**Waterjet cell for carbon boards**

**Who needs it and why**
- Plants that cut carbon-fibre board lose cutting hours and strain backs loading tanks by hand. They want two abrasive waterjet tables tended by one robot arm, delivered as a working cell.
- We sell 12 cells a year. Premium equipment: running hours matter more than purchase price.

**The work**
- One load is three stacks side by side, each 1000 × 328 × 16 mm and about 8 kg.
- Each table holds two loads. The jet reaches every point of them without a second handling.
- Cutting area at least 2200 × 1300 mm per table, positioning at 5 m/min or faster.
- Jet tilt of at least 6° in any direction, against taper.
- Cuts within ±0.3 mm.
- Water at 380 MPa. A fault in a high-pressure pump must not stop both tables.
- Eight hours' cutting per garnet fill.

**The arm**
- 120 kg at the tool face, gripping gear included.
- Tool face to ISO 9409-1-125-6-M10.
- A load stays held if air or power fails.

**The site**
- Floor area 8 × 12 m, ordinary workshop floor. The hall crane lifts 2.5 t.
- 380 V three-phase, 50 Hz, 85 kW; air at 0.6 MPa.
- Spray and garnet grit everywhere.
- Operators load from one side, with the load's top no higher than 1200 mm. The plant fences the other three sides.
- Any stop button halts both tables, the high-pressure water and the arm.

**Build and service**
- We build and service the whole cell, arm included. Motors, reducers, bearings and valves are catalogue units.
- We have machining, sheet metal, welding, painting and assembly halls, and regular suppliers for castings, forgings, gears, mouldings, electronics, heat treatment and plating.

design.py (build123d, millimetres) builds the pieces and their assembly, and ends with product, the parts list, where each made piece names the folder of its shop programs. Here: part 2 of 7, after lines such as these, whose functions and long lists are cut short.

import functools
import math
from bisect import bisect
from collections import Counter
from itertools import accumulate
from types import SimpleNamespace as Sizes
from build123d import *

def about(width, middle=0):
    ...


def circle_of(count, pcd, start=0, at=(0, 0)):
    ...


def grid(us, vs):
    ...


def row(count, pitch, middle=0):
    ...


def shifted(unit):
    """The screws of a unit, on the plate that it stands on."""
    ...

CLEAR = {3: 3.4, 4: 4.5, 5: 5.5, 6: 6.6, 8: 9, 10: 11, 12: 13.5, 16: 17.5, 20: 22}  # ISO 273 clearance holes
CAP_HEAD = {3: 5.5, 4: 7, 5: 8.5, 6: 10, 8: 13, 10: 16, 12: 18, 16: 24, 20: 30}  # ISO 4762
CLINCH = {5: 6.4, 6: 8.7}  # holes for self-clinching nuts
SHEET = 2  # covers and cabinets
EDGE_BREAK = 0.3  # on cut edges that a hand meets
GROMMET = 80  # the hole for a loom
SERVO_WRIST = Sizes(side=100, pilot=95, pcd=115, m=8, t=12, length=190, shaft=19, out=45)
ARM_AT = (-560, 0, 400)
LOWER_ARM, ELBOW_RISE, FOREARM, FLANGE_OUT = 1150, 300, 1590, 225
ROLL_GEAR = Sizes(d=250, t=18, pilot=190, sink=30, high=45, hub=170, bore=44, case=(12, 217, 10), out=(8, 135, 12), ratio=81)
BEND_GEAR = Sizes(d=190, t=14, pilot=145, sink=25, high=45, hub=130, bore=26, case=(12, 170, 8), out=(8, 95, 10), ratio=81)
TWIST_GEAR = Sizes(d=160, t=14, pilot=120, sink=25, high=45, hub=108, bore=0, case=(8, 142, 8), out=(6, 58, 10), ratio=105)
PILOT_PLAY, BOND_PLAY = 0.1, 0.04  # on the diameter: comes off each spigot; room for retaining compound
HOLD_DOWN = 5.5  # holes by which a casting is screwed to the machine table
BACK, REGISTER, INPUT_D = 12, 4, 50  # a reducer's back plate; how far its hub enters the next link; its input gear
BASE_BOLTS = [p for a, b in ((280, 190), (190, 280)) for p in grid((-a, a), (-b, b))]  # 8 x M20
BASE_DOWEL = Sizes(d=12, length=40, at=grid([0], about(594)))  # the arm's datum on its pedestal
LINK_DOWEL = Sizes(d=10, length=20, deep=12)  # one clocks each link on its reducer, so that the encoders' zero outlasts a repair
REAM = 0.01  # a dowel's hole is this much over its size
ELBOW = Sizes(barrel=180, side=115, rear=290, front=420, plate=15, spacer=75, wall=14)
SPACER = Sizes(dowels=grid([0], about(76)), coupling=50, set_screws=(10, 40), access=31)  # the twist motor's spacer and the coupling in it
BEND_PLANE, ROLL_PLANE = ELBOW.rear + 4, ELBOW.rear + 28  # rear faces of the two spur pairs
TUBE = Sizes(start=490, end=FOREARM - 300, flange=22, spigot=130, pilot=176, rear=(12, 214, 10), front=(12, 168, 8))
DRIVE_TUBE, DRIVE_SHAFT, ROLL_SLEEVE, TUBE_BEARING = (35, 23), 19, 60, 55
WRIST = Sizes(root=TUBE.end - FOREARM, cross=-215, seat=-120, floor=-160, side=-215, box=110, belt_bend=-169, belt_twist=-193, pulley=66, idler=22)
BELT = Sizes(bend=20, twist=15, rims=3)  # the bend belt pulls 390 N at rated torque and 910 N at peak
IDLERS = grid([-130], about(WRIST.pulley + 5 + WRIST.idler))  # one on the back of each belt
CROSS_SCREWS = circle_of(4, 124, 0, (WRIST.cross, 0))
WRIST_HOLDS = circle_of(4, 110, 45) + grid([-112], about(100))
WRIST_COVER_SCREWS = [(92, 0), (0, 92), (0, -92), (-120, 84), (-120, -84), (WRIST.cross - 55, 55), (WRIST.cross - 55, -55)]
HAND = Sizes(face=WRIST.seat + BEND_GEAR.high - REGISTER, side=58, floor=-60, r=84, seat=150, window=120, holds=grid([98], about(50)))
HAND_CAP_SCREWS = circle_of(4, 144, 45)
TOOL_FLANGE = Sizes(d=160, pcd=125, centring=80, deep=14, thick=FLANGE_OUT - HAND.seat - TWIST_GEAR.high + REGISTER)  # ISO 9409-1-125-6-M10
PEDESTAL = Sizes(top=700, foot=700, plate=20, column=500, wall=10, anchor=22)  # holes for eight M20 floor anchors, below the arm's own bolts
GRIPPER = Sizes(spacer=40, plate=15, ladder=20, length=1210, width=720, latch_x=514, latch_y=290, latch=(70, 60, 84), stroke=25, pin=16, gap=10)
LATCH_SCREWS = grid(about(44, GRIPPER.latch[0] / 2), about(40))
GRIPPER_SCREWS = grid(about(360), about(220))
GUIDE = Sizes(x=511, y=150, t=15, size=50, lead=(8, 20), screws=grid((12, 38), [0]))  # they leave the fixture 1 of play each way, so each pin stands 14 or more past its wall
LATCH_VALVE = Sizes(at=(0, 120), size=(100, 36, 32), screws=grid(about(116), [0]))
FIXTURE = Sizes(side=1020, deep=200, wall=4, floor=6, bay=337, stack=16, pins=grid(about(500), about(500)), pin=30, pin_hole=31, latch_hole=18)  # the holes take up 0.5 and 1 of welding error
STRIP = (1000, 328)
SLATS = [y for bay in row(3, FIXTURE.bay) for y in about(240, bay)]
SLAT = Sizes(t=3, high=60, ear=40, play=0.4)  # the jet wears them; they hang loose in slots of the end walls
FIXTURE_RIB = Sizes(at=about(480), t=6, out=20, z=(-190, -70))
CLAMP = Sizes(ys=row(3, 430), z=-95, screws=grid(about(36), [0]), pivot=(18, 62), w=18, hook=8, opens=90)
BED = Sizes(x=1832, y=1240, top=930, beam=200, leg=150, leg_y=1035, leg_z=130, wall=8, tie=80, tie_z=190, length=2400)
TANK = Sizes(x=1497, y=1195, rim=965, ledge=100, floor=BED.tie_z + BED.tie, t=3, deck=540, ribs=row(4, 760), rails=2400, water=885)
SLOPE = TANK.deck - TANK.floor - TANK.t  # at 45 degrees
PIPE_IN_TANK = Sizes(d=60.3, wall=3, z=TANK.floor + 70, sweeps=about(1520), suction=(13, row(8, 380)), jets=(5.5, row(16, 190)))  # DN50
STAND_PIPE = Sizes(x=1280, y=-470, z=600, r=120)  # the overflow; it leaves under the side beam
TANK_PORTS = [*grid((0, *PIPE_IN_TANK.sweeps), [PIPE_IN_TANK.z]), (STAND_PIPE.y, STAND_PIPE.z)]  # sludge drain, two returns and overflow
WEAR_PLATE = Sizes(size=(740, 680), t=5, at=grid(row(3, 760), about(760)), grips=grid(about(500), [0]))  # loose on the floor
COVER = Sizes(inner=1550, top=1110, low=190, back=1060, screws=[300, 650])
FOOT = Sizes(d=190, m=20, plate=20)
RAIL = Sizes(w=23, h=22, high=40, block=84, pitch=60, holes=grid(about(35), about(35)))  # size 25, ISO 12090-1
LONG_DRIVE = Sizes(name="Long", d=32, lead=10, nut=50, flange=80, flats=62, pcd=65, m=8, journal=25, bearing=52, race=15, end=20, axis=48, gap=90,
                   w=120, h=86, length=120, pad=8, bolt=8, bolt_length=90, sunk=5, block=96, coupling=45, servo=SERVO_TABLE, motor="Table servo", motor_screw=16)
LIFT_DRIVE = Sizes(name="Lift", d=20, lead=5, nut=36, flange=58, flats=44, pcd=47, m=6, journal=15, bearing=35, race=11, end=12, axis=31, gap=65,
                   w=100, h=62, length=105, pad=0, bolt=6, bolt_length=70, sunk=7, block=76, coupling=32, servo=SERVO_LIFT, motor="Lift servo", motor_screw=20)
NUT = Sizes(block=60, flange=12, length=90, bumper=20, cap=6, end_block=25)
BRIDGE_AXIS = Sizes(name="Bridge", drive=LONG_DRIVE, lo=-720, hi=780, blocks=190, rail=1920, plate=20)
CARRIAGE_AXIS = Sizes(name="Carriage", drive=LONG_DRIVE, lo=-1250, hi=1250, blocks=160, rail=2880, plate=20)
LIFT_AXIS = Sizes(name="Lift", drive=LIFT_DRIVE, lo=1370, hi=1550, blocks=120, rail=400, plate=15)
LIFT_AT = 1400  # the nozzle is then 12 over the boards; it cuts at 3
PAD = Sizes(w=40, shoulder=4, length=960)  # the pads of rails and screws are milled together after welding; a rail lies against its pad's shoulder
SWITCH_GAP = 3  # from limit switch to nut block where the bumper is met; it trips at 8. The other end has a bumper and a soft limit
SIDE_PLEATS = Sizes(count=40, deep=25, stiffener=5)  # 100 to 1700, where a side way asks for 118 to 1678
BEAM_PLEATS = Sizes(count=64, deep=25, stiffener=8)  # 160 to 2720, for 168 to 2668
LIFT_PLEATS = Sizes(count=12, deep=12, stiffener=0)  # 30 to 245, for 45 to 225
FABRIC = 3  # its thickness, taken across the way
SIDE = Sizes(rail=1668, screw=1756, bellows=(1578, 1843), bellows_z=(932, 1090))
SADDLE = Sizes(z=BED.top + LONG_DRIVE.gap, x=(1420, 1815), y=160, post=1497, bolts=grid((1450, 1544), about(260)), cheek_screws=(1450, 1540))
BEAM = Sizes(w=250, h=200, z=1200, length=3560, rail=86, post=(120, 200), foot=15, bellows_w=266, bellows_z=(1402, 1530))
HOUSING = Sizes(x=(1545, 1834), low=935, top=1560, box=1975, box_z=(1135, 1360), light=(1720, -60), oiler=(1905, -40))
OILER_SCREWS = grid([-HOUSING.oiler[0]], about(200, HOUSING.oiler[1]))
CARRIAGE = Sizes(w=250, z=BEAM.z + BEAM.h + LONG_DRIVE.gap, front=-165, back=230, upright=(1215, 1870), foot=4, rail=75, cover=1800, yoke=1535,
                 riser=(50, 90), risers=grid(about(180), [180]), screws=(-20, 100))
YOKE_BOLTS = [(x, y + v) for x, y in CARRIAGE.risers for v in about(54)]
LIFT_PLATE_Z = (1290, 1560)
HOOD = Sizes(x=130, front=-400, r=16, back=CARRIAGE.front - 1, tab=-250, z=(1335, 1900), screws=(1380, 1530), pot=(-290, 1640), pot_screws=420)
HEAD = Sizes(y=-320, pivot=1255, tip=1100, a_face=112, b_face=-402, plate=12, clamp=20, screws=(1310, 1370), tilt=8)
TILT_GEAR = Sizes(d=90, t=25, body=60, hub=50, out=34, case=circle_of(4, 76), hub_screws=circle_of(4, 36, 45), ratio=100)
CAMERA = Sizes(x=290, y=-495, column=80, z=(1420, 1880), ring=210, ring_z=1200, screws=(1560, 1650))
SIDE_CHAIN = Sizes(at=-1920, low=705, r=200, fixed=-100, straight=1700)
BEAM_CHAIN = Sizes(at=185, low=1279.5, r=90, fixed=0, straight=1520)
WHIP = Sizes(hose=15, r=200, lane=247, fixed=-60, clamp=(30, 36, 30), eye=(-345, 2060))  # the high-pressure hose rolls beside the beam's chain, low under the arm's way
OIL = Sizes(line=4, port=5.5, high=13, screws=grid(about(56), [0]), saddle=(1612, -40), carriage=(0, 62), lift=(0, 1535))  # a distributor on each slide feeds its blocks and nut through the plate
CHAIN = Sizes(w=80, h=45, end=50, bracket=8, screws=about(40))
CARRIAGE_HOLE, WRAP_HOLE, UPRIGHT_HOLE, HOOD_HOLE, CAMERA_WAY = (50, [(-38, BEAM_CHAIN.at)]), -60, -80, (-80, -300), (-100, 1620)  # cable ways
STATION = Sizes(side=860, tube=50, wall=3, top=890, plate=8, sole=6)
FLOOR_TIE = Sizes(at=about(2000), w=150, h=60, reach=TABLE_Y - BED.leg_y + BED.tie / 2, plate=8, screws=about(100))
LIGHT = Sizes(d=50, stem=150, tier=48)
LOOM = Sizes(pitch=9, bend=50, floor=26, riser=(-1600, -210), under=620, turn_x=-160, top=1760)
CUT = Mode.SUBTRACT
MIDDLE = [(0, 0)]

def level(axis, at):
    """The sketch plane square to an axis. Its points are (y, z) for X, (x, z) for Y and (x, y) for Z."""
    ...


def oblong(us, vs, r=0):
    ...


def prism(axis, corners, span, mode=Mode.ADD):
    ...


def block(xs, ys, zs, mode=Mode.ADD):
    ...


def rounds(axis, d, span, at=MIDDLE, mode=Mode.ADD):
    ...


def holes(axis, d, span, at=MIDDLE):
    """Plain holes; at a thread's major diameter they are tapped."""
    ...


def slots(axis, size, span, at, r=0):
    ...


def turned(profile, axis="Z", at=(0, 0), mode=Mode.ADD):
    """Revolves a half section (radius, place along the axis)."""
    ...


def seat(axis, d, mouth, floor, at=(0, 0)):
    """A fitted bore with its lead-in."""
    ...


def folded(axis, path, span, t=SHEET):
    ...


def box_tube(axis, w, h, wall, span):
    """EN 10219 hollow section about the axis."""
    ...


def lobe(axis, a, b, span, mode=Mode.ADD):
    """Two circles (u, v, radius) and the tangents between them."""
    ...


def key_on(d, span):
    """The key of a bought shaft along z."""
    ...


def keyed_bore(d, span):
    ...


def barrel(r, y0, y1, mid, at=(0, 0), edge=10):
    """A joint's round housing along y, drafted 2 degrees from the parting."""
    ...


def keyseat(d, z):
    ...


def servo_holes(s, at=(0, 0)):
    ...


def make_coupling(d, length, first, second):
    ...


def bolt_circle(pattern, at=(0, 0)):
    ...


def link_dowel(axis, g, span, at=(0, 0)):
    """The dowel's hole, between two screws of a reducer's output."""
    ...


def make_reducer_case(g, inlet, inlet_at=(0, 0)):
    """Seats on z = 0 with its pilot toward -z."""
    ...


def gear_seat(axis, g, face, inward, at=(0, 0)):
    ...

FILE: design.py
def roll_adapter_profile():
    top = TUBE.start - ELBOW.front - ROLL_GEAR.high + REGISTER
    r, seat = ROLL_GEAR.hub / 2, TUBE.pilot / 2
    return [(r + 1, 0), (119, 0), (120, 1), (120, top), (seat + 1, top), (seat, top - 1), (seat, top - 5), (25, top - 5), (25, REGISTER), (r, REGISTER), (r, 1)]


def make_roll_adapter():
    with BuildPart() as adapter:
        turned(roll_adapter_profile())
        holes("Z", CLEAR[12], (0, 40), bolt_circle(ROLL_GEAR.out))
        link_dowel("Z", ROLL_GEAR, (0, 40))
        holes("Z", TUBE.rear[2], (0, 40), bolt_circle(TUBE.rear))
    return adapter.part


FOREARM_OUTSIDE = [(120, TUBE.start), (120, TUBE.start + TUBE.flange), (93, TUBE.start + TUBE.flange, 4), (93, TUBE.start + 32), (83, 620, 300), (70, 1150, 300), (73, TUBE.end - 32),
                   (73, TUBE.end - TUBE.flange, 4), (95, TUBE.end - TUBE.flange), (95, TUBE.end)]
FOREARM_INSIDE = [(79, TUBE.start - 4), (79, 540), (72, 620), (59, 1150), (54, TUBE.end - 30), (54, TUBE.end + 4)]


def make_forearm():
    front, rear = ((d - PILOT_PLAY) / 2 for d in (TUBE.spigot, TUBE.pilot))
    with BuildPart() as tube:
        turned([*FOREARM_OUTSIDE, (front, TUBE.end), (front, TUBE.end + 4), *FOREARM_INSIDE[::-1], (rear, TUBE.start - 4), (rear, TUBE.start)], "X")
        holes("X", CLEAR[10], (TUBE.start, TUBE.start + TUBE.flange), bolt_circle(TUBE.rear))
        holes("X", CLEAR[8], (TUBE.end - TUBE.flange, TUBE.end), bolt_circle(TUBE.front))
    return tube.part


# Drive shafts: diameter, bore, length, place of the first key
BEND_TUBE_FROM, TWIST_SHAFT_FROM = ELBOW.rear - 10, ELBOW.rear - ELBOW.plate - ELBOW.spacer + SERVO_WRIST.out + 2
BEND_TUBE = (*DRIVE_TUBE, FOREARM + WRIST.cross - 34 - BEND_TUBE_FROM, BEND_PLANE + 10 - BEND_TUBE_FROM)
TWIST_SHAFT = (DRIVE_SHAFT, 0, FOREARM + WRIST.cross - 15 - TWIST_SHAFT_FROM, 11)
BEND_END, TWIST_END = BELT.bend + BELT.rims - WRIST.belt_bend, BELT.twist + BELT.rims - WRIST.belt_twist  # from the forearm's axis to the outer faces of the pulleys
CROSS_SHAFT = (DRIVE_SHAFT, 0, TWIST_END - 24, 9)


def make_drive_shaft(d, bore, length, first_key):
    with BuildPart() as shaft:
        rounds("Z", d, (0, length))
        if bore:
            holes("Z", bore, (0, length))
        for z in (first_key, length - 9):
            keyseat(d, z)
    return shaft.part


def wrist_cheek(span, less=0, mode=Mode.ADD):
    lobe("Y", (WRIST.cross, 0, 84 - less), (0, 0, 108 - less), span, mode)


@functools.cache
def wrist_skin():
    with BuildPart() as skin:
        wrist_cheek((WRIST.side, WRIST.seat - 5))
        prism("X", [(WRIST.seat - 5, 0), (WRIST.seat - 11, 120), (0, 120), (0, -120), (WRIST.seat - 11, -120)], (-310, 120), CUT)  # draft
        rounds("Y", 200, (WRIST.seat - 20, WRIST.seat))
        turned([(0, WRIST.seat - 20), (70, WRIST.seat - 20), (68, 50, 25), (0, 62)], "Y", (WRIST.cross, 0))
        turned([(0, WRIST.root), (95, WRIST.root), (95, -258, 40), (76, -215, 60), (40, -185), (0, -185)], "X")
    return skin.part


@functools.cache
def wrist_room():
    with BuildPart() as room:
        lobe("Y", (WRIST.cross, 0, 71), (0, 0, 80), (WRIST.side - 40, WRIST.floor))
        rounds("Y", WRIST.box - 6, (WRIST.floor, WRIST.floor + 40), [(WRIST.cross, 0)])
        rounds("Y", WRIST.box + 4, (WRIST.floor + 30, 44), [(WRIST.cross, 0)])
        rounds("X", 70, (WRIST.root - 50, WRIST.cross))
    return room.part


def make_wrist_housing():
    with BuildPart() as housing:
        add(wrist_skin())
        add(wrist_room(), mode=CUT)
        seat("X", TUBE.spigot, WRIST.root, WRIST.root + 6)
        holes("X", TUBE.front[2], (WRIST.root, WRIST.root + 22), bolt_circle(TUBE.front))
        seat("Y", WRIST.box, WRIST.floor, WRIST.floor + 31, (WRIST.cross, 0))
        holes("Y", 6, (WRIST.floor, WRIST.floor + 20), CROSS_SCREWS)
        holes("Y", 8, (WRIST.floor, WRIST.floor + 18), IDLERS)
        gear_seat("Y", BEND_GEAR, WRIST.seat, -1)
        holes("Y", 44, (WRIST.floor, WRIST.seat))
        holes("Y", HOLD_DOWN, (WRIST.floor, WRIST.seat), WRIST_HOLDS)
        holes("Y", 5, (WRIST.side, WRIST.side + 13), WRIST_COVER_SCREWS)
    return housing.part


def make_wrist_cover():
    with BuildPart() as cover:
        wrist_cheek((WRIST.side - 4, WRIST.side))
        holes("Y", CLEAR[5], (WRIST.side - 4, WRIST.side), WRIST_COVER_SCREWS)
    return cover.part


def make_bevel_case():
    """About the point where the forearm's shafts cross the two that leave toward -y."""
    with BuildPart() as case:
        rounds("Y", WRIST.box, (WRIST.floor, 41))
        rounds("Y", 138, (WRIST.floor - 8, WRIST.floor))
        holes("Y", CLEAR[6], (WRIST.floor - 8, WRIST.floor), circle_of(4, 124))
        holes("Y", 100, (-36, 36))
        holes("Y", 48.1, (-48.1, 0))
        holes("Y", DRIVE_TUBE[0] + 0.1, (WRIST.floor - 8, 0))
        holes("X", 48.1, (-60, 0))
    return case.part


def make_bevel_wheel(near, far, hub, hub_end, bore, shaft=0, shaft_end=0):
    """A mitre wheel along z, its apex at the origin; it takes a keyed shaft, or carries one."""
    with BuildPart() as wheel:
        turned([(0, near), (near - 0.7, near), (far - 0.7, far), (hub / 2, far), (hub / 2, hub_end), (0, hub_end)])
        if shaft:
            rounds("Z", shaft, (hub_end, shaft_end))
            key_on(shaft, (shaft_end - 16, shaft_end - 2))
            if bore:
                holes("Z", bore, (near, shaft_end))
        else:
            keyed_bore(bore, (near, hub_end))
    return wheel.part


def make_pulley(bore, belt):
    r, w = WRIST.pulley / 2, belt + BELT.rims
    with BuildPart() as pulley:
        turned([(0, 0), (r + 3, 0), (r + 3, 1), (r, 1), (r, w - 1), (r + 3, w - 1), (r + 3, w), (0, w)])
        keyed_bore(bore, (0, w))
        holes("X", 6, about(2 * r), [(0, w - 9)])
    return pulley.part


def make_wrist_belt(width):
    with BuildPart() as belt:
        for grown, mode in ((2.5, Mode.ADD), (0, CUT)):
            lobe("Z", (WRIST.cross, 0, WRIST.pulley / 2 + grown), (0, 0, WRIST.pulley / 2 + grown), about(width, (width + BELT.rims) / 2), mode)
    return belt.part


@functools.cache
def hand_skin():
    with BuildPart() as skin:
        barrel(HAND.r + 2, HAND.face, HAND.side, 0, edge=0)
        turned([(0, 20), (56, 20), (64, 70, 60), (80, 115, 30), (80, HAND.seat), (0, HAND.seat)], "X")
    return skin.part


@functools.cache
def hand_room():
    with BuildPart() as room:
        rounds("Y", HAND.window - 6, (HAND.floor + 3, HAND.side + 50))
        rounds("X", 100, (0, HAND.seat + 50))
    return room.part


def make_hand_housing():
    with BuildPart() as housing:
        add(hand_skin())
        add(hand_room(), mode=CUT)
        holes("Y", 2 * HAND.r + 6, (HAND.side, 100))
        holes("Y", HAND.window, (HAND.floor, HAND.side))
        seat("Y", BEND_GEAR.hub, HAND.face, HAND.face + REGISTER)
        holes("Y", 30, (HAND.face, HAND.floor))
        holes("Y", CLEAR[10], (HAND.face, HAND.floor), bolt_circle(BEND_GEAR.out))
        link_dowel("Y", BEND_GEAR, (HAND.face, HAND.floor))
        holes("Y", 6, (HAND.side - 16, HAND.side), HAND_CAP_SCREWS)
        gear_seat("X", TWIST_GEAR, HAND.seat, -1)
        holes("Y", HOLD_DOWN, about(200), HAND.holds)
    return housing.part


def make_twist_reducer_case():
    """With the tail that holds its bevel pair on the bend axis, which is this frame's x."""
    with BuildPart() as case:
        add(make_reducer_case(TWIST_GEAR, 20))
        rounds("Z", 96, (-HAND.seat - 35, -TWIST_GEAR.sink))
        holes("Z", 91, about(65, -HAND.seat))
        holes("Z", 32.1, (-HAND.seat, 44.1 - HAND.seat))
        holes("Z", 26, (-HAND.seat, BACK - TWIST_GEAR.sink))
        holes("X", 32.1, (-50, 0), [(0, -HAND.seat)])
    return case.part


def tool_flange_profile():
    t, r, c, hub = TOOL_FLANGE.thick, TOOL_FLANGE.d / 2, TOOL_FLANGE.centring / 2, TWIST_GEAR.hub / 2
    return [(hub + 1, 0), (r - 1, 0), (r, 1), (r, t - 1), (r - 1, t), (c + 1, t), (c, t - 1), (c, t - TOOL_FLANGE.deep), (16, t - TOOL_FLANGE.deep), (16, REGISTER), (hub, REGISTER), (hub, 1)]


TOOL_SCREWS, TOOL_PIN = circle_of(6, TOOL_FLANGE.pcd, 30), [(TOOL_FLANGE.pcd / 2, 0)]


def make_tool_flange():
    t = TOOL_FLANGE.thick
    with BuildPart() as flange:
        turned(tool_flange_profile())
        holes("Z", CLEAR[10], (0, t), bolt_circle(TWIST_GEAR.out))
        link_dowel("Z", TWIST_GEAR, (0, t))
        holes("Z", 10, (t - 24, t), TOOL_SCREWS)
        holes("Z", LINK_DOWEL.d + REAM, (t - 12, t), TOOL_PIN)
    return flange.part


# The gripper. Its frame: z = 0 on the tool flange, z pointing away from the arm

def gripper_spacer_profile():
    c = TOOL_FLANGE.centring / 2 - 0.02
    return [(25, -3), (c - 1, -3), (c, -2), (c, 0), (84, 0), (85, 1), (85, GRIPPER.spacer - 1), (84, GRIPPER.spacer), (25, GRIPPER.spacer)]


def make_gripper_spacer():
    with BuildPart() as spacer:
        turned(gripper_spacer_profile())
        holes("Z", CLEAR[10], (0, GRIPPER.spacer), TOOL_SCREWS)
        holes("Z", LINK_DOWEL.d + REAM, (0, 12), TOOL_PIN)
    return spacer.part


def make_gripper_plate():
    with BuildPart() as plate:
        prism("Z", oblong(about(420), about(300), 20), (0, GRIPPER.plate))
        holes("Z", CLEAR[10], (0, GRIPPER.plate), TOOL_SCREWS + GRIPPER_SCREWS)
        holes("Z", 50, (0, GRIPPER.plate))
        holes("Z", 5, (0, GRIPPER.plate), shifted(LATCH_VALVE))
    return plate.part


def latch_frames():
    return [Rot(0, 0, turn) * Pos(GRIPPER.latch_x, y, 0) for turn in (0, 180) for y in about(2 * GRIPPER.latch_y)]


def guide_frames():
    return [Rot(0, 0, turn) * Pos(GUIDE.x, y, 0) for turn in (0, 180) for y in about(2 * GUIDE.y)]


def make_gripper_ladder():
    span = (0, GRIPPER.ladder)
    with BuildPart() as ladder:
        prism("Z", oblong(about(GRIPPER.length), about(GRIPPER.width), 15), span)
        slots("Z", (1000, 150), span, MIDDLE, 12)
        slots("Z", (560, 120), span, grid([0], about(440)), 12)
        slots("Z", (160, 120), span, grid(about(840), about(440)), 12)
        holes("Z", 10, span, GRIPPER_SCREWS)
        for frames, screws in ((latch_frames(), LATCH_SCREWS), (guide_frames(), GUIDE.screws)):
            holes("Z", CLEAR[6], span, [tuple((f * Pos(*p)).position)[:2] for f in frames for p in screws])
    return ladder.part


def make_gripper_guide():
    """Its face x = 0 centres the fixture between the latches."""
    size, (out, along) = GUIDE.size, GUIDE.lead
    with BuildPart() as guide:
        prism("Y", [(0, 0), (size, 0), (size, 0.4 * size, 3), (0.5 * size, size, 3), (out, size, 3), (0, size - along, 10)], about(GUIDE.t))
        holes("Z", 6, (0, 16), GUIDE.screws)
    return guide.part


def make_latch_valve():
    w, deep, h = LATCH_VALVE.size
    with BuildPart() as valve:
        block(about(w + 30), about(deep), (0, 4))
        prism("Z", oblong(about(w), about(deep), 3), (0, h))
        rounds("Y", 12, (deep / 2, deep / 2 + 12), [(0, h / 2)])  # silencer
        holes("Z", CLEAR[5], (0, 4), LATCH_VALVE.screws)
    return valve.part


def make_latch_cylinder():
    length, width, high = GRIPPER.latch
    with BuildPart() as body:
        prism("X", oblong(about(width), (0, high), 5), (0, length))
        holes("X", GRIPPER.pin + 0.1, (0, 10), [(0, high / 2)])
        holes("X", 32.1, (10, 20 + GRIPPER.stroke), [(0, high / 2)])
        holes("Z", 6, (0, 16), LATCH_SCREWS)
    return body.part


def make_latch_pin():
    r = GRIPPER.pin / 2
    with BuildPart() as rod:
        turned([(0, -GRIPPER.stroke), (r - 3, -GRIPPER.stroke), (r, 5 - GRIPPER.stroke), (r, 10), (16, 10), (16, 20), (0, 20)], "X", (0, GRIPPER.latch[2] / 2))
    return rod.part


def make_pedestal_plate(side, d, dowels=False):
    with BuildPart() as plate:
        prism("Z", oblong(about(side), about(side), 30), (0, PEDESTAL.plate))
        holes("Z", d, (0, PEDESTAL.plate), BASE_BOLTS)
        holes("Z", 200, (0, PEDESTAL.plate))
        if dowels:
            holes("Z", BASE_DOWEL.d + REAM, (0, PEDESTAL.plate), BASE_DOWEL.at)
    return plate.part


def make_pedestal_column():
    with BuildPart() as column:
        rounds("Z", PEDESTAL.column, (0, ARM_AT[2] - 2 * PEDESTAL.plate))
        holes("Z", PEDESTAL.column - 2 * PEDESTAL.wall, (0, ARM_AT[2]))
    return column.part


def make_dowel(d, length):
    with BuildPart() as pin:
        turned([(0, 0), (d / 2 - 0.5, 0), (d / 2, 0.5), (d / 2, length - 0.5), (d / 2 - 0.5, length), (0, length)])
    return pin.part


def make_twist_coupling():
    with BuildPart() as coupling:
        add(make_coupling(40, SPACER.coupling, DRIVE_SHAFT, DRIVE_SHAFT))
        keyed_bore(DRIVE_SHAFT, (0, SPACER.coupling))
        holes("X", 6, (-20, 0), grid([0], SPACER.set_screws))
    return coupling.part


# Fixture

def make_fixture_floor():
    span = (-FIXTURE.deep, FIXTURE.floor - FIXTURE.deep)
    with BuildPart() as floor:
        prism("Z", oblong(about(FIXTURE.side + 16), about(FIXTURE.side + 16), 8), span)
        slots("Z", (400, 920), span, MIDDLE, 20)
        slots("Z", (165, 920), span, grid(about(765), [0]), 20)
        holes("Z", FIXTURE.pin_hole, span, FIXTURE.pins)
    return floor.part


def make_fixture_end():
    span = (FIXTURE.side / 2 - 6, FIXTURE.side / 2)
    with BuildPart() as wall:
        block(span, about(FIXTURE.side), (FIXTURE.floor - FIXTURE.deep, 0))
        holes("X", FIXTURE.latch_hole, span, grid(about(2 * GRIPPER.latch_y), [GRIPPER.gap - (GRIPPER.latch[2] + FIXTURE.latch_hole - GRIPPER.pin) / 2]))
        holes("X", 5, span, [(y + u, CLAMP.z) for y in CLAMP.ys for u, _ in CLAMP.screws])
        slots("X", (SLAT.t + SLAT.play, 2 * (FIXTURE.stack + 2 + SLAT.ear)), span, grid(SLATS, [0]))
    return wall.part


def make_fixture_web():
    """Side wall or divider between the two end walls."""
    with BuildPart() as web:
        block(about(FIXTURE.side - 12), about(FIXTURE.wall), (FIXTURE.floor - FIXTURE.deep, 0))
    return web.part


def make_fixture_slat():
    top = -FIXTURE.stack - 2
    with BuildPart() as slat:
        block(about(FIXTURE.side), about(SLAT.t), (top - SLAT.ear, top))
        block(about(FIXTURE.side - 13), about(SLAT.t), (top - SLAT.high, top))
    return slat.part


def make_fixture_rib():
    (low, high), out = FIXTURE_RIB.z, FIXTURE_RIB.out
    with BuildPart() as rib:
        prism("Y", [(0, low), (out, low, 3), (out, high - out, 3), (FIXTURE_RIB.t, high), (0, high)], about(FIXTURE_RIB.t))
    return rib.part


def make_board_stack():
    with BuildPart() as stack:
        block(about(STRIP[0]), about(STRIP[1]), (-FIXTURE.stack - 2, -2))
    return stack.part


def make_toggle_clamp():
    """On the outside of an end wall, x = 0; the floor of its fork stops the open hook."""
    x, z = CLAMP.pivot
    with BuildPart() as clamp:
        block((0, 4), about(52), about(40))
        prism("Y", [(0, -18), (30, -12), (34, 20), (34, z - 6), (x + 6, z + 8), (4, z + 8), (4, 18), (0, 18)], about(CLAMP.w))
        block((0, 40), about(CLAMP.hook + 0.2), (z - 6, z + 8), CUT)
        rounds("Y", 6, about(CLAMP.w), [CLAMP.pivot])
        holes("X", CLEAR[5], (0, 4), CLAMP.screws)
    return clamp.part


def make_clamp_hook():
    """Shut: it reaches over the rim and its pad lies on the boards."""
    (x, z), rim = CLAMP.pivot, -CLAMP.z
    with BuildPart() as hook:
        prism("Y", [(x - 6, z), (x + 6, z), (x + 6, rim + 8, 8), (-24, rim + 8, 2), (-24, rim - 2), (-12, rim - 2), (-12, rim + 0.5), (x - 6, rim + 0.5, 2)], about(CLAMP.hook))
        rounds("Y", 11.6, about(CLAMP.hook), [CLAMP.pivot])
        holes("Y", 6.1, about(CLAMP.hook), [CLAMP.pivot])
    return hook.part


def make_clamp_handle():
    with BuildPart() as handle:
        prism("Y", [(30, -12), (52, -14), (56, -100, 6), (76, -100, 6), (74, 12, 18), (34, 20)], about(CLAMP.w))
    return handle.part


# Plain members

def make_box_tube(w, h, wall, length):
    with BuildPart() as tube:
        box_tube("Z", w, h, wall, (0, length))
    return tube.part


def make_plate(corners, t, *drilled):
    """Flat on z = 0. drilled: pairs of diameter and places."""
    with BuildPart() as plate:
        prism("Z", corners, (0, t))
        for d, at in drilled:
            holes("Z", d, (0, t), at)
    return plate.part


def make_strip(axis, path, span, t=SHEET, *drilled):
    """Folded sheet. drilled: axis, diameter, span and places."""
    with BuildPart() as strip:
        folded(axis, path, span, t)
        for hole in drilled:
            holes(*hole)
    return strip.part


def deburred(blank, covered=GROMMET):
    """A cut sheet, with the edges of its outline and windows broken on both sides. Screws and fittings hide the holes up to the diameter that is covered."""
    flat, *others = blank.faces().filter_by(GeomType.PLANE).sort_by(SortBy.AREA, reverse=True)
    out = flat.normal_at()
    t = min(depth for face in others if face.normal_at().dot(out) < -0.999 and (depth := (flat.center() - face.center()).dot(out)) > 0)
    with BuildPart() as sheet:
        add(blank)
        sides = [face for face in sheet.faces() if 2 * face.area > t * sum(edge.length for edge in face.edges())]
        rims = Counter(edge for face in sides for edge in face.edges())
        chamfer([edge for edge, count in rims.items() if count == 1 and not (edge.is_closed and edge.length < math.pi * (covered + 1))], EDGE_BREAK)
    return sheet.part


def dressed(blank):
    """A tube, shell or spinning, with its cut ends broken inside and out."""
    with BuildPart() as tube:
        add(blank)
        ends = [face for face in tube.faces().filter_by(GeomType.PLANE) if face.area < Face(face.outer_wire()).area / 2]
        chamfer([edge for face in ends for edge in face.edges()], EDGE_BREAK)
    return tube.part


def make_levelling_foot(stud):
    with BuildPart() as foot:
        turned([(0, 0), (FOOT.d / 2, 0), (FOOT.d / 2, 22), (FOOT.d / 2 - 20, 45), (24, 52), (FOOT.m / 2, 52), (FOOT.m / 2, stud), (0, stud)])
    return foot.part


def make_set_screw():
    with BuildPart() as screw:
        turned([(0, -10), (2.4, -10), (3, -9.4), (3, 0), (0, 0)])
        prism("Z", circle_of(6, 3.4), (-3.9, 0), CUT)
    return screw.part


# The table's bed and tank

def make_bed_leg():
    with BuildPart() as leg:
        box_tube("Z", BED.leg, BED.leg, BED.wall, (BED.leg_z, BED.top - BED.beam))
        holes("X", 6, (BED.leg / 2 - BED.wall, BED.leg / 2), grid([0], COVER.screws))
    return leg.part


def make_cross_tie():
    half = BED.x - BED.leg
    with BuildPart() as tie:
        box_tube("X", BED.tie, BED.tie, BED.wall, about(2 * half))
        holes("Y", 8, about(BED.tie), grid([x + u for x in FLOOR_TIE.at for u in FLOOR_TIE.screws], [0]))
    return tie.part


def drive_ends(axis):
    """Faces of the end block and the drive housing, along the travel."""
    return axis.lo - NUT.block / 2 - NUT.flange - NUT.bumper, axis.hi - NUT.block / 2 - NUT.flange + NUT.length + NUT.bumper + NUT.cap


def housing_bolts(d):
    return grid((20, d.length - 30), about(d.w - 2.5 * d.bolt))


def end_bolts(d):
    return grid([-NUT.end_block / 2], about(d.w - 2.5 * d.bolt))


def drive_bolts(axis):
    low, high = drive_ends(axis)
    return [(low + u, v) for u, v in end_bolts(axis.drive)] + [(high + u, v) for u, v in housing_bolts(axis.drive)]


def make_side_beam(side):
    """side: 1 right, -1 left."""
    with BuildPart() as beam:
        box_tube("Y", BED.beam, BED.beam, BED.wall, about(BED.length))
        holes("Z", 8, (BED.beam / 2 - BED.wall, BED.beam / 2), [(side * (SIDE.screw - BED.x + BED.beam / 2) + v, u) for u, v in drive_bolts(BRIDGE_AXIS)])
    return beam.part


def rail_holes(length):
    return grid(row(int((length - 40) // RAIL.pitch) + 1, RAIL.pitch), [0])


def make_rail_pad(drive, length):
    top = drive.gap - RAIL.high
    with BuildPart() as pad:
        block(about(length), about(PAD.w), (0, top))
        block(about(length), (RAIL.w / 2, PAD.w / 2), (top, top + PAD.shoulder))
        holes("Z", 6, (top - 18, top), rail_holes(length))
    return pad.part


def make_drive_pad():
    """Under a drive housing or an end block."""
    d = LONG_DRIVE
    with BuildPart() as pad:
        block((0, d.length), about(d.w), (0, d.pad))
        holes("Z", CLEAR[d.bolt], (0, d.pad), housing_bolts(d))
    return pad.part


def make_tank_trough():
    y = TANK.y - TANK.ledge
    return make_strip("X", [(-TANK.y, TANK.rim - TANK.t), (-y - TANK.t, TANK.rim - TANK.t), (-y - TANK.t, TANK.floor), (y + TANK.t, TANK.floor), (y + TANK.t, TANK.rim - TANK.t), (TANK.y, TANK.rim - TANK.t)],
                      about(2 * TANK.x), TANK.t)


def make_tank_wall():
    """End wall, with its ports."""
    with BuildPart() as wall:
        block((TANK.x, TANK.x + TANK.t), about(2 * TANK.y), (TANK.floor, TANK.rim))
        holes("X", 50.2, (TANK.x, TANK.x + TANK.t), TANK_PORTS)
    return wall.part


def make_tank_slope():
    return make_plate(oblong(about(2 * TANK.x), (0, SLOPE * math.sqrt(2))), TANK.t)


def make_tank_rib():
    low, top = TANK.floor + TANK.t, TANK.deck - STATION.tube
    foot = TANK.y - TANK.ledge - SLOPE - 5
    return make_plate([(-foot, low), (foot, low), (foot + top - low, top, 3), (low - top - foot, top, 3)], 4, (PIPE_IN_TANK.d + 1, TANK_PORTS[:3]), (120, grid(about(760), [380])))


def make_tank_pipe(d, places, across):
    """From end wall to end wall, drilled toward +y or right across."""
    p = PIPE_IN_TANK
    with BuildPart() as pipe:
        rounds("X", p.d, about(2 * TANK.x))
        holes("X", p.d - 2 * p.wall, about(2 * TANK.x))
        holes("Y", d, (-p.d * across, p.d), grid(places, [0]))
    return pipe.part


def make_stand_pipe():
    s, p = STAND_PIPE, PIPE_IN_TANK
    with BuildPart() as pipe:
        with BuildLine(Plane.XZ) as path:
            FilletPolyline((TANK.x, s.z), (s.x, s.z), (s.x, TANK.water), radius=s.r)
        with BuildSketch(level("X", TANK.x)):
            with Locations((0, s.z)):
                Circle(p.d / 2)
                Circle(p.d / 2 - p.wall, mode=CUT)
        sweep(path=path.line)
    return pipe.part


def make_wear_plate():
    return make_plate(oblong(*map(about, WEAR_PLATE.size), 20), WEAR_PLATE.t, (40, WEAR_PLATE.grips))


def make_tank_skirt():
    return make_strip("X", [(-TANK.y - TANK.t, TANK.rim), (-TANK.y - TANK.t, COVER.low), (-TANK.y + 40, COVER.low)], about(2 * COVER.inner - 4), TANK.t)


def make_drain_valve():
    with BuildPart() as valve:
        turned([(20, -10), (25, -10), (25, 0), (38, 0), (38, 70), (20, 70)])
    return valve.part


def make_corner_wrap():
    return make_strip("X", [(-COVER.back, COVER.top - 60), (-COVER.back, COVER.top), (30 - BED.y, COVER.top), (-BED.y, COVER.top - 35), (-BED.y, COVER.low)], about(BED.x - COVER.inner - SHEET))


def make_corner_cheek(outer):
    lower = [(-940, COVER.low), (-940, 800), (-COVER.back, 900)] if outer else [(-TANK.y - 5, COVER.low), (-TANK.y - 5, TANK.rim + 5), (-COVER.back, TANK.rim + 5)]
    with BuildPart() as cheek:
        prism("X", [(-BED.y, COVER.low), *lower, (-COVER.back, COVER.top, 5), (30 - BED.y, COVER.top, 5), (-BED.y, COVER.top - 35, 5)], about(SHEET))
        if outer:
            holes("X", CLEAR[6], about(SHEET), grid([-BED.leg_y], COVER.screws))
    return cheek.part


def make_nest_plate():
    with BuildPart() as plate:
        prism("Z", oblong(about(STATION.side - 200), about(STATION.side - 14), 10), (0, STATION.plate))
        slots("Z", (390, 400), (0, STATION.plate), MIDDLE, 8)
        slots("Z", (430, 40), (0, STATION.plate), grid([0], about(680)), 8)
        holes("Z", 16.3, (0, STATION.plate), FIXTURE.pins)
    return plate.part


def nest_pin_profile():
    r = FIXTURE.pin / 2
    return [(0, -20), (7, -20), (8, -19), (8, 0), (r, 0), (r, 20), (5, 55), (0, 55)]


def make_nest_pin():
    with BuildPart() as pin:
        turned(nest_pin_profile())
    return pin.part


# Guides and screw drives. Their frame: x along the travel with the motor at +x, z = 0 on the bed

def rail_section(play):
    w, n, h = RAIL.w / 2 + play, 8.3 + play, RAIL.h
    half = [(w, -play), (w, 0.45 * h), (n, 0.58 * h), (n, 0.68 * h), (w, 0.8 * h), (w, h + play)]
    return half + [(-u, v) for u, v in half[::-1]]


def make_rail(axis):
    with BuildPart() as rail:
        prism("X", rail_section(0), about(axis.rail))
        holes("Z", 7, (0, RAIL.h), rail_holes(axis.rail))
        holes("Z", 11, (RAIL.h - 9, RAIL.h), rail_holes(axis.rail))
    return rail.part


def make_rail_block():
    with BuildPart() as body:
        block(about(58), about(48), (5.5, RAIL.high))
        block(about(RAIL.block), about(46), (5.5, RAIL.high - 2))
        prism("X", rail_section(0.1), about(RAIL.block), CUT)
        holes("Z", 6, (RAIL.high - 12, RAIL.high), RAIL.holes)
    return body.part


def journal(d):
    """Where the fixed bearing, the lock nut and the screw's drive end stop, from the housing's face."""
    return 2 * d.race, 2 * d.race + 14, d.length - d.servo.out - 4


def make_ball_screw(axis):
    d, (low, high) = axis.drive, drive_ends(axis)
    _, nut, end = journal(d)
    with BuildPart() as screw:
        turned([(0, low - d.race - 3), (d.journal / 2, low - d.race - 3), (d.journal / 2, low), (d.d / 2, low), (d.d / 2, high), (d.journal / 2, high), (d.journal / 2, high + nut),
                (d.end / 2, high + nut), (d.end / 2, high + end), (0, high + end)], "X")
    return screw.part


def make_ball_nut(d):
    """DIN 69051, about the middle of its block."""
    face = -NUT.block / 2
    with BuildPart() as nut:
        rounds("X", d.flange, (face - NUT.flange, face))
        block(about(200), about(200), about(d.flats), Mode.INTERSECT)
        rounds("X", d.nut, (face, face - NUT.flange + NUT.length))
        holes("X", d.d + 0.2, about(200))
        holes("X", CLEAR[d.m], (face - NUT.flange, face), circle_of(4, d.pcd, 45))
    return nut.part


def nut_block_bolts(d):
    return grid(about(36), about(d.block - 2.2 * d.m))


def make_nut_block(d):
    with BuildPart() as body:
        block(about(NUT.block), about(d.block), (6 - d.axis, d.gap - d.axis))
        holes("X", d.nut, about(NUT.block))
        seat("X", d.nut, -NUT.block / 2, 0)
        holes("X", d.m, (-NUT.block / 2, 22 - NUT.block / 2), circle_of(4, d.pcd, 45))
        holes("Z", d.m, (d.gap - d.axis - 20, d.gap - d.axis), nut_block_bolts(d))
        holes("Z", OIL.port, (0, d.gap - d.axis))
    return body.part


def cap_screws(d):
    return circle_of(4, d.bearing + 16, 45)


def bolt_seats(d, at):
    holes("Z", CLEAR[d.bolt], (-d.axis, d.h), at)
    if d.sunk:
        holes("Z", CAP_HEAD[d.bolt] + 1, (d.h - d.axis - d.sunk, d.h), at)


def make_drive_housing(d):
    bearing, _, _ = journal(d)
    with BuildPart() as body:
        block((0, d.length), about(d.w), (d.pad - d.axis, d.h - d.axis))
        holes("X", d.bearing - 6, (bearing, bearing + 7))
        seat("X", d.bearing, 0, bearing)
        prism("Z", oblong((bearing + 6, d.length - 16), about(d.coupling + 10), 8), (-d.coupling / 2 - 4, d.h), CUT)
        holes("X", d.coupling + 3, (d.length - 24, d.length))
        seat("X", d.servo.pilot, d.length, d.length - 4)
        holes("X", d.servo.m, (d.length - 16, d.length), servo_holes(d.servo))
        holes("X", 5, (0, 13), cap_screws(d))
        bolt_seats(d, housing_bolts(d))
    return body.part


def make_bearing_cap(d):
    side = 0.71 * (d.bearing + 16) + 17
    return make_plate(oblong(about(side), about(min(side, 2 * (d.h - d.axis))), 4), NUT.cap, (d.d + 2 + (d.bearing - d.d - 2) / 2, MIDDLE), (CLEAR[5], cap_screws(d)))


def switch_place(d):
    return d.w / 2 - 2.5 * d.bolt - 4, d.pad + 11 - d.axis


def make_end_block(d):
    with BuildPart() as body:
        block((-NUT.end_block, 0), about(d.w), (d.pad - d.axis, d.h - d.axis))
        holes("X", d.bearing, (-NUT.end_block, 0))
        seat("X", d.bearing, -NUT.end_block, -5)
        holes("X", 12.5, (-NUT.end_block, 0), [switch_place(d)])
        bolt_seats(d, end_bolts(d))
    return body.part


def make_limit_switch():
    nose = NUT.bumper + NUT.flange - SWITCH_GAP
    with BuildPart() as switch:
        turned([(0, -45), (4, -45), (4, -35), (6, -35), (6, nose), (0, nose)])
    return switch.part


def make_switch_nut():
    with BuildPart() as nut:
        prism("Z", circle_of(6, 19.6), (0, 4))
        holes("Z", 12, (0, 4))
    return nut.part


def make_bearing_nut(d):
    with BuildPart() as nut:
        turned([(d.journal / 2, 0), (d.journal / 2 + 3, 0), (d.journal / 2 + 6, 3), (d.journal / 2 + 6, 12), (d.journal / 2, 12)])
    return nut.part


def make_screw_coupling(d):
    with BuildPart() as coupling:
        add(make_coupling(d.coupling, 44, d.end, d.servo.shaft))
        holes("Y", 6, (0, d.coupling), [(0, 8), (0, 33)])
    return coupling.part


def make_bellows(pleats, width, zs, lip, length):
    """Pleated hood from x = 0 to length, with a full skirt at +y and one down to lip at -y."""
    folds = 2 * pleats.count

    def zigzag(edge, sign):
        return [(length * k / folds, sign * (edge - (pleats.deep - FABRIC) * (k % 2))) for k in range(folds + 1)]

    def hood(less):
        with BuildPart() as solid:
            prism("Y", [(0, zs[0]), *zigzag(zs[1] - less, 1), (length, zs[0])], about(width + 2))
            prism("Z", zigzag(width / 2 - less, 1) + zigzag(width / 2 - less, -1)[::-1], (zs[0] - 1, zs[1] + 1), Mode.INTERSECT)
        return solid.part

    with BuildPart() as bellows:
        add(hood(0))
        for k in range(pleats.stiffener, pleats.count, pleats.stiffener) if pleats.stiffener else ():
            block(about(2, length * k / pleats.count), about(width - 2 * FABRIC), (zs[1] - pleats.deep, zs[1] + 6))
        add(hood(FABRIC), mode=CUT)
        if lip > zs[0]:
            block((0, length), (-width, 0), (zs[0], lip), CUT)
    return bellows.part


SIDE_END, BEAM_END = SADDLE.y + SHEET, CARRIAGE.w / 2 + SHEET  # where the bellows meet the bridge and the carriage


def make_side_bellows(at):
    """From the bridge, that far toward it, to the corner cover."""
    return make_bellows(SIDE_PLEATS, SIDE.bellows[1] - SIDE.bellows[0], SIDE.bellows_z, SADDLE.z - 3, COVER.back - SIDE_END - at)


def make_beam_bellows(at):
    return make_bellows(BEAM_PLEATS, BEAM.bellows_w, BEAM.bellows_z, 0, HOUSING.x[0] - BEAM_END - at)


def make_lift_bellows():
    return make_bellows(LIFT_PLEATS, CARRIAGE.w - 2, (1, LIFT_DRIVE.gap + LIFT_AXIS.plate - 1), 0, LIFT_PLATE_Z[0] - CARRIAGE.upright[0])

def make_hose_clamp():
    """DIN 3015, welded by its foot on z = 0; the hose runs along x."""
    length, w, h = WHIP.clamp
    with BuildPart() as clamp:
        prism("X", [(-w / 2, 0), (w / 2, 0), (w / 2, h, 4), (-w / 2, h, 4)], about(length))
        holes("X", WHIP.hose, about(length), [(0, h / 2)])
    return clamp.part


def make_oil_distributor():
    with BuildPart() as body:
        prism("Z", oblong(about(70), about(20), 3), (0, 4))
        block(about(40), about(20), (0, 20))
        holes("Z", CLEAR[5], (0, 4), OIL.screws)
    return body.part


def chain_loop(c, moving):
    return (c.straight + c.fixed + moving) / 2


def make_cable_chain(c, moving):
    """Along x, about y = 0. The lower run starts at the fixed end, the upper one ends on the slide."""
    loop, top = chain_loop(c, moving), c.low + 2 * c.r

    def band(high):
        a, b = c.r + high / 2, c.r - high / 2
        with BuildSketch(level("Y", 0)) as sketch:
            with BuildLine():
                Polyline((loop, c.low - high / 2), (c.fixed, c.low - high / 2), (c.fixed, c.low + high / 2), (loop, c.low + high / 2))
                ThreePointArc((loop, c.low + high / 2), (loop + b, c.low + c.r), (loop, top - high / 2))
                Polyline((loop, top - high / 2), (moving, top - high / 2), (moving, top + high / 2), (loop, top + high / 2))
                ThreePointArc((loop, top + high / 2), (loop + a, c.low + c.r), (loop, c.low - high / 2))
            make_face()
        return sketch.sketch

    with BuildPart() as chain:
        extrude(band(CHAIN.h), CHAIN.w / 2, both=True)
        extrude(band(CHAIN.h - 3), CHAIN.w / 2 - 1.5, both=True, mode=CUT)  # thin links
        block((c.fixed, c.fixed + CHAIN.end), about(CHAIN.w), (c.low - CHAIN.h / 2, c.low - CHAIN.h / 2 + 7))
        slots("Z", (42, CHAIN.w - 18), (c.low, c.low + CHAIN.h), grid(range(c.fixed + 90, int(loop) - 30, 70), [0]))
        slots("Z", (42, CHAIN.w - 18), (top, top + CHAIN.h), grid(range(moving + 90, int(loop) - 30, 70), [0]))
        links = grid(range(c.fixed + 90, int(loop), 70), [c.low]) + grid(range(moving + 90, int(loop), 70), [top])
        holes("Y", 22, about(CHAIN.w), links + [p for p in circle_of(2 * round(c.r / 22), 2 * c.r, 11.25, (loop, c.low + c.r)) if p[0] > loop + 24])
        holes("Z", 6, (c.low - CHAIN.h / 2, c.low), grid([c.fixed + CHAIN.end / 2], CHAIN.screws))
    return chain.part


def make_chain_clip():
    """The chain's moving end, under the face z = 0."""
    with BuildPart() as clip:
        block((0, CHAIN.end), about(CHAIN.w + 8), (-CHAIN.bracket - CHAIN.h, 0))
        block((0, CHAIN.end), about(CHAIN.w), (-CHAIN.bracket - CHAIN.h, -CHAIN.bracket), CUT)
        holes("Z", 6, (-CHAIN.bracket, 0), grid([CHAIN.end / 2], CHAIN.screws))
    return clip.part


def make_side_tray():
    z = SIDE_CHAIN.low - CHAIN.h / 2 - 3
    return make_strip("Y", [(-HOUSING.box, z + 30), (-HOUSING.box, z), (-BED.x, z), (-BED.x, z + 110)], (SIDE_CHAIN.fixed - 200, 930), 3,
                      ("Z", CLEAR[6], (z, z + 3), [(SIDE_CHAIN.at + u, SIDE_CHAIN.fixed + 25) for u in CHAIN.screws]),
                      ("Z", GROMMET, (z, z + 3), [(SIDE_CHAIN.at, LOOM.riser[1])]))


def make_chain_box():
    z = SIDE_CHAIN.low - CHAIN.h / 2
    return make_strip("Y", [(-BED.x - 14, z), (-BED.x - 14, z + 85), (10 - HOUSING.box, z + 85), (10 - HOUSING.box, z)], (SIDE_CHAIN.fixed - 200, SIDE_CHAIN.fixed - 5))


def make_beam_tray():
    z = BEAM_CHAIN.low - CHAIN.h / 2 - 3
    return make_strip("X", [(BEAM.w / 2, z + 50), (BEAM.w / 2, z), (WHIP.lane + 28, z), (WHIP.lane + 28, z + 35)], (-100, 1400), 3,
                      ("Z", CLEAR[6], (z, z + 3), [(BEAM_CHAIN.fixed + 25, BEAM_CHAIN.at + v) for v in CHAIN.screws]))


# The bridge. Its frame: y = 0 in the middle of the beam

def block_screws(axis, rails):
    return [(x + u, y + v) for x in about(axis.blocks) for y in rails for u, v in RAIL.holes]


def oil_ports(axis, rails):
    """Over the middle of each block, and of the nut."""
    return grid(about(axis.blocks), rails) + MIDDLE


def oil_holes(at, ports):
    return (OIL.port, ports), (5, shifted(Sizes(at=at, screws=OIL.screws)))


SADDLE_PORTS = [(SIDE.screw + v, u) for u, v in oil_ports(BRIDGE_AXIS, [SIDE.rail - SIDE.screw])]
CARRIAGE_PORTS = oil_ports(CARRIAGE_AXIS, about(2 * BEAM.rail))
LIFT_PORTS = [(v, LIFT_AT + u) for u, v in oil_ports(LIFT_AXIS, about(2 * CARRIAGE.rail))]


def saddle_screws():
    return [(v, u) for u, v in block_screws(BRIDGE_AXIS, [SIDE.rail])], [(SIDE.screw + v, u) for u, v in nut_block_bolts(LONG_DRIVE)]


def make_saddle():
    guides, nut = saddle_screws()
    y = SADDLE.y
    with BuildPart() as saddle:
        add(make_plate(oblong(SADDLE.x, about(2 * y)), BRIDGE_AXIS.plate, (CLEAR[6], guides), (CLEAR[8], nut), (12, SADDLE.bolts), *oil_holes(OIL.saddle, SADDLE_PORTS)))
        for ys in ((-y, 14 - y), (y - 14, y)):
            holes("Y", 6, ys, grid(SADDLE.cheek_screws, [BRIDGE_AXIS.plate / 2]))
    return saddle.part


def make_bridge_beam():
    with BuildPart() as beam:
        box_tube("X", BEAM.w, BEAM.h, BED.wall, about(BEAM.length))
        holes("Z", 8, (BEAM.h / 2 - BED.wall, BEAM.h / 2), [(-u, v) for u, v in drive_bolts(CARRIAGE_AXIS)])
        holes("Y", 60, (0, BEAM.w / 2), [(LOOM.turn_x, BEAM_CHAIN.low - BEAM.z - BEAM.h / 2)])
    return beam.part


def make_housing_cheek(wide):
    (x0, x1), (z0, z1) = HOUSING.x, HOUSING.box_z
    box = [(x1, z0 - SHEET), (HOUSING.box, z0 - SHEET, 5), (HOUSING.box, z1, 5), (x1, z1)] if wide else []
    skirt = SADDLE.x[1] + 4
    return make_plate([(SADDLE.x[0], SADDLE.z), (skirt, SADDLE.z), (skirt, HOUSING.low), (x1, HOUSING.low), *box, (x1, HOUSING.top, 5), (x0, HOUSING.top, 5), (x0, BEAM.z), (SADDLE.x[0], BEAM.z - 60)],
                      SHEET, (CLEAR[6], grid(SADDLE.cheek_screws, [SADDLE.z + BRIDGE_AXIS.plate / 2])))


def make_housing_wrap(left):
    x0, x1 = HOUSING.x
    drilled = [("Z", 16.3, (HOUSING.top - SHEET, HOUSING.top), [(HOUSING.light[0], -HOUSING.light[1])]), ("X", GROMMET, (x1 - SHEET, x1), [(-WRAP_HOLE, BEAM_CHAIN.low)])] if left else []
    return make_strip("Y", [(x1, HOUSING.low), (x1, HOUSING.top), (x0, HOUSING.top), (x0, HOUSING.top - 60)], about(2 * SADDLE.y), SHEET, *drilled)


def make_housing_box():
    z0, z1 = HOUSING.box_z
    x = -HOUSING.x[1]
    with BuildPart() as box:
        folded("Y", [(x, z1), (-HOUSING.box, z1), (-HOUSING.box, z0 + 0.5), (x, z0 + 0.5)], about(2 * SADDLE.y))
        holes("Z", CLEAR[6], (z0, z0 + 3), [(SIDE_CHAIN.at + u, 25) for u in CHAIN.screws])
        holes("Z", GROMMET, (z0, z0 + 3), [(SIDE_CHAIN.at, WRAP_HOLE)])
        holes("Z", 16, (z1 - SHEET, z1), [(-HOUSING.oiler[0], HOUSING.oiler[1])])
        holes("Z", CLEAR[5], (z1 - SHEET, z1), OILER_SCREWS)
    return box.part


def make_lubricator():
    with BuildPart() as oiler:
        block(about(60), about(220), (0, 4))
        prism("Z", oblong(about(120), about(170), 15), (4, 130))
        prism("Z", oblong(about(110), (-10, 80), 8), (130, 200))
        rounds("Z", 44, (130, 155), [(0, -48)])
        holes("Z", CLEAR[5], (0, 4), grid([0], about(200)))
    return oiler.part


def make_light_stem():
    with BuildPart() as stem:
        turned([(0, -14), (8, -14), (8, 0), (38, 0), (38, 12), (LIGHT.d / 2, 24), (LIGHT.d / 2, LIGHT.stem), (0, LIGHT.stem)])
    return stem.part


def make_light_tier():
    with BuildPart() as tier:
        turned([(0, 0), (LIGHT.d / 2, 0), (LIGHT.d / 2, LIGHT.tier, 3), (0, LIGHT.tier)])
    return tier.part


# Carriage and lift. Their frame: x = 0 on the jet

def make_carriage_plate():
    return make_plate(oblong(about(CARRIAGE.w), (-112, CARRIAGE.back)), CARRIAGE_AXIS.plate, (CLEAR[6], block_screws(CARRIAGE_AXIS, about(2 * BEAM.rail))), (CLEAR[8], nut_block_bolts(LONG_DRIVE)),
                      (CLEAR[6], [(25, BEAM_CHAIN.at + v) for v in CHAIN.screws]), (10, YOKE_BOLTS), CARRIAGE_HOLE, *oil_holes(OIL.carriage, CARRIAGE_PORTS))


def make_carriage_yoke():
    t, x = CARRIAGE_AXIS.plate, CARRIAGE.w / 2
    with BuildPart() as plate:
        add(make_plate(oblong((-x, x), (CARRIAGE.front + t, CARRIAGE.back)), t, (CLEAR[10], YOKE_BOLTS), CARRIAGE_HOLE))
        for xs in ((-x, 14 - x), (x - 14, x)):
            holes("X", 6, xs, grid(CARRIAGE.screws, [t / 2]))
    return plate.part


def make_carriage_upright():
    return make_plate(oblong(about(CARRIAGE.w), CARRIAGE.upright), CARRIAGE_AXIS.plate, (6, [(v, u) for u, v in drive_bolts(LIFT_AXIS)]), (56, [(UPRIGHT_HOLE, LOOM.top)]))


def make_carriage_cheek():
    """It takes the end of the beam's bellows, and its two legs that of the skirts."""
    front, back, z, low, inside = CARRIAGE.front + CARRIAGE_AXIS.plate, CARRIAGE.back + SHEET, CARRIAGE.z, BEAM.bellows_z[0] + 2, BEAM.rail + 27
    legs = [(front, low), (-inside, low), (-inside, z), (inside, z), (inside, low), (BEAM.bellows_w / 2 + 3, low), (BEAM.bellows_w / 2 + 3, z)]
    return make_plate([*legs, (back, z), (back, CARRIAGE.cover, 5), (front, CARRIAGE.cover)], SHEET, (CLEAR[6], grid(CARRIAGE.screws, [CARRIAGE.yoke + 10])), (16, [CAMERA_WAY]))


def make_carriage_wrap():
    return make_strip("X", [(CARRIAGE.back + SHEET, CARRIAGE.z - 60), (CARRIAGE.back + SHEET, CARRIAGE.cover), (CARRIAGE.front + CARRIAGE_AXIS.plate, CARRIAGE.cover)], about(CARRIAGE.w))


def make_camera_arm():
    y = CARRIAGE.front + 13
    return make_strip("Z", [(CAMERA.x, CAMERA.y - 100), (CAMERA.x, y), (CARRIAGE.w / 2, y)], (1520, 1690), 6, ("X", CLEAR[6], (CAMERA.x - 6, CAMERA.x), grid([CAMERA.y], CAMERA.screws)))


def make_camera_column():
    with BuildPart() as column:
        box_tube("Z", CAMERA.column, CAMERA.column, 4, CAMERA.z)
        holes("X", CLINCH[6], (-CAMERA.column / 2, 4 - CAMERA.column / 2), grid([0], CAMERA.screws))
        holes("Y", 16, (0, CAMERA.column / 2), [(0, CAMERA_WAY[1])])
        holes("X", CLEAR[6], (CAMERA.column / 2 - 4, CAMERA.column / 2), grid([0], (1440, 1480)))
    return column.part


def make_camera():
    with BuildPart() as camera:
        prism("Z", oblong((-35, CAMERA.column / 2 - 4), about(70), 6), (1330, 1500))
        rounds("Z", 56, (CAMERA.ring_z + 30, 1330))
        block(about(CAMERA.ring - 10), about(24), (CAMERA.ring_z + 30, CAMERA.ring_z + 38))
        holes("X", 6, (20, 36), grid([0], (1440, 1480)))
    return camera.part


LIFT_FACE = CARRIAGE.front - LIFT_DRIVE.gap


def make_lift_plate():
    t, x = LIFT_AXIS.plate, HOOD.x - SHEET
    flipped = lambda points: [(v, LIFT_AT + u) for u, v in points]
    with BuildPart() as plate:
        add(make_plate(oblong((-x, x), LIFT_PLATE_Z), t, (CLEAR[6], flipped(block_screws(LIFT_AXIS, about(2 * CARRIAGE.rail)) + nut_block_bolts(LIFT_DRIVE))),
                       (CLEAR[6], grid([HEAD.a_face - HEAD.plate / 2], (1300, 1400))), *oil_holes(OIL.lift, LIFT_PORTS)))
        for xs in ((-x, 14 - x), (x - 14, x)):
            holes("X", 5, xs, grid(HOOD.screws, [t / 2]))
    return plate.part


def make_lift_foot():
    """It shuts the lift's ways against the spray from below, and takes their bellows."""
    return make_plate(oblong(about(CARRIAGE.w), (LIFT_FACE - LIFT_AXIS.plate + 1, CARRIAGE.front + CARRIAGE_AXIS.plate), 3), CARRIAGE.foot)


def make_hood():
    x = HOOD.x
    with BuildPart() as hood:
        folded("Z", [(-x, HOOD.back), (-x, HOOD.front, HOOD.r), (x, HOOD.front, HOOD.r), (x, HOOD.back)], (LIFT_PLATE_Z[0], HOOD.z[1] - SHEET))
        block(about(2 * x), (HOOD.front, HOOD.tab), (LIFT_PLATE_Z[0], HOOD.z[0]), CUT)
        holes("X", CLEAR[5], about(2 * x), grid([LIFT_FACE - LIFT_AXIS.plate / 2], HOOD.screws))
        holes("X", CLEAR[5], (-x, SHEET - x), grid([HOOD.pot[0]], about(HOOD.pot_screws, HOOD.pot[1])))
    return hood.part


def make_whip_bracket():
    with BuildPart() as bracket:
        prism("X", [(-385, HOOD.z[0]), (-335, HOOD.z[0]), (-335, 1880), (-300, 1910), (-300, 2110, 10), (-470, 2110, 10), (-470, 1850, 10), (-385, 1830)], (HOOD.x, HOOD.x + 5))
        holes("X", 26, (HOOD.x, HOOD.x + 5), grid((-425, -345), (1950, 2005, 2060)))
    return bracket.part


def make_garnet_pot():
    with BuildPart() as pot:
        block((-4, 0), about(30), about(HOOD.pot_screws + 20))
        turned([(0, -150), (10, -150), (14, -125), (43, -105), (43, 125), (20, 135), (20, 160), (8, 160), (8, 200), (0, 200)], "Z", (-45, 0))
        holes("X", CLEAR[5], (-4, 0), grid([0], about(HOOD.pot_screws)))
    return pot.part


# The tilting head, about the point where its two axes cross on the jet

def make_tilt_bracket():
    span, back = (HEAD.a_face - HEAD.plate, HEAD.a_face), LIFT_FACE - LIFT_AXIS.plate - HEAD.y
    with BuildPart() as bracket:
        prism("X", [(-50, -50, 20), (50, -50, 20), (back, 30), (back, 160), (30, 160), (-50, 50, 20)], span)
        holes("X", TILT_GEAR.body, span)
        holes("X", 5, span, TILT_GEAR.case)
        holes("Y", 6, (back - 18, back), grid([HEAD.a_face - HEAD.plate / 2], (1300 - HEAD.pivot, 1400 - HEAD.pivot)))
    return bracket.part


YOKE = Sizes(x=HEAD.a_face - TILT_GEAR.out + 3, y=HEAD.b_face - HEAD.y, leg=130)


def make_tilt_yoke():
    x, y, t = YOKE.x, YOKE.y, HEAD.plate
    with BuildPart() as yoke:
        prism("Z", [(x, y), (x, y + YOKE.leg), (x - t, y + YOKE.leg), (x - t, y + t), (x - YOKE.leg, y + t), (x - YOKE.leg, y)], about(92))
        seat("X", TILT_GEAR.hub, x, x - 3)
        holes("X", CLEAR[5], (x - t, x), TILT_GEAR.hub_screws)
        holes("Y", TILT_GEAR.body, (y, y + t))
        holes("Y", 5, (y, y + t), TILT_GEAR.case)
    return yoke.part


def make_nozzle_clamp():
    face = YOKE.y + TILT_GEAR.out - 3
    with BuildPart() as clamp:
        block(about(60), (face, HEAD.clamp), about(60))
        seat("Y", TILT_GEAR.hub, face, face + 3)
        holes("Y", CLEAR[5], (face, HEAD.clamp), TILT_GEAR.hub_screws)
        holes("Z", 16.1, about(60))
        holes("X", 6, (-30, 0))
    return clamp.part
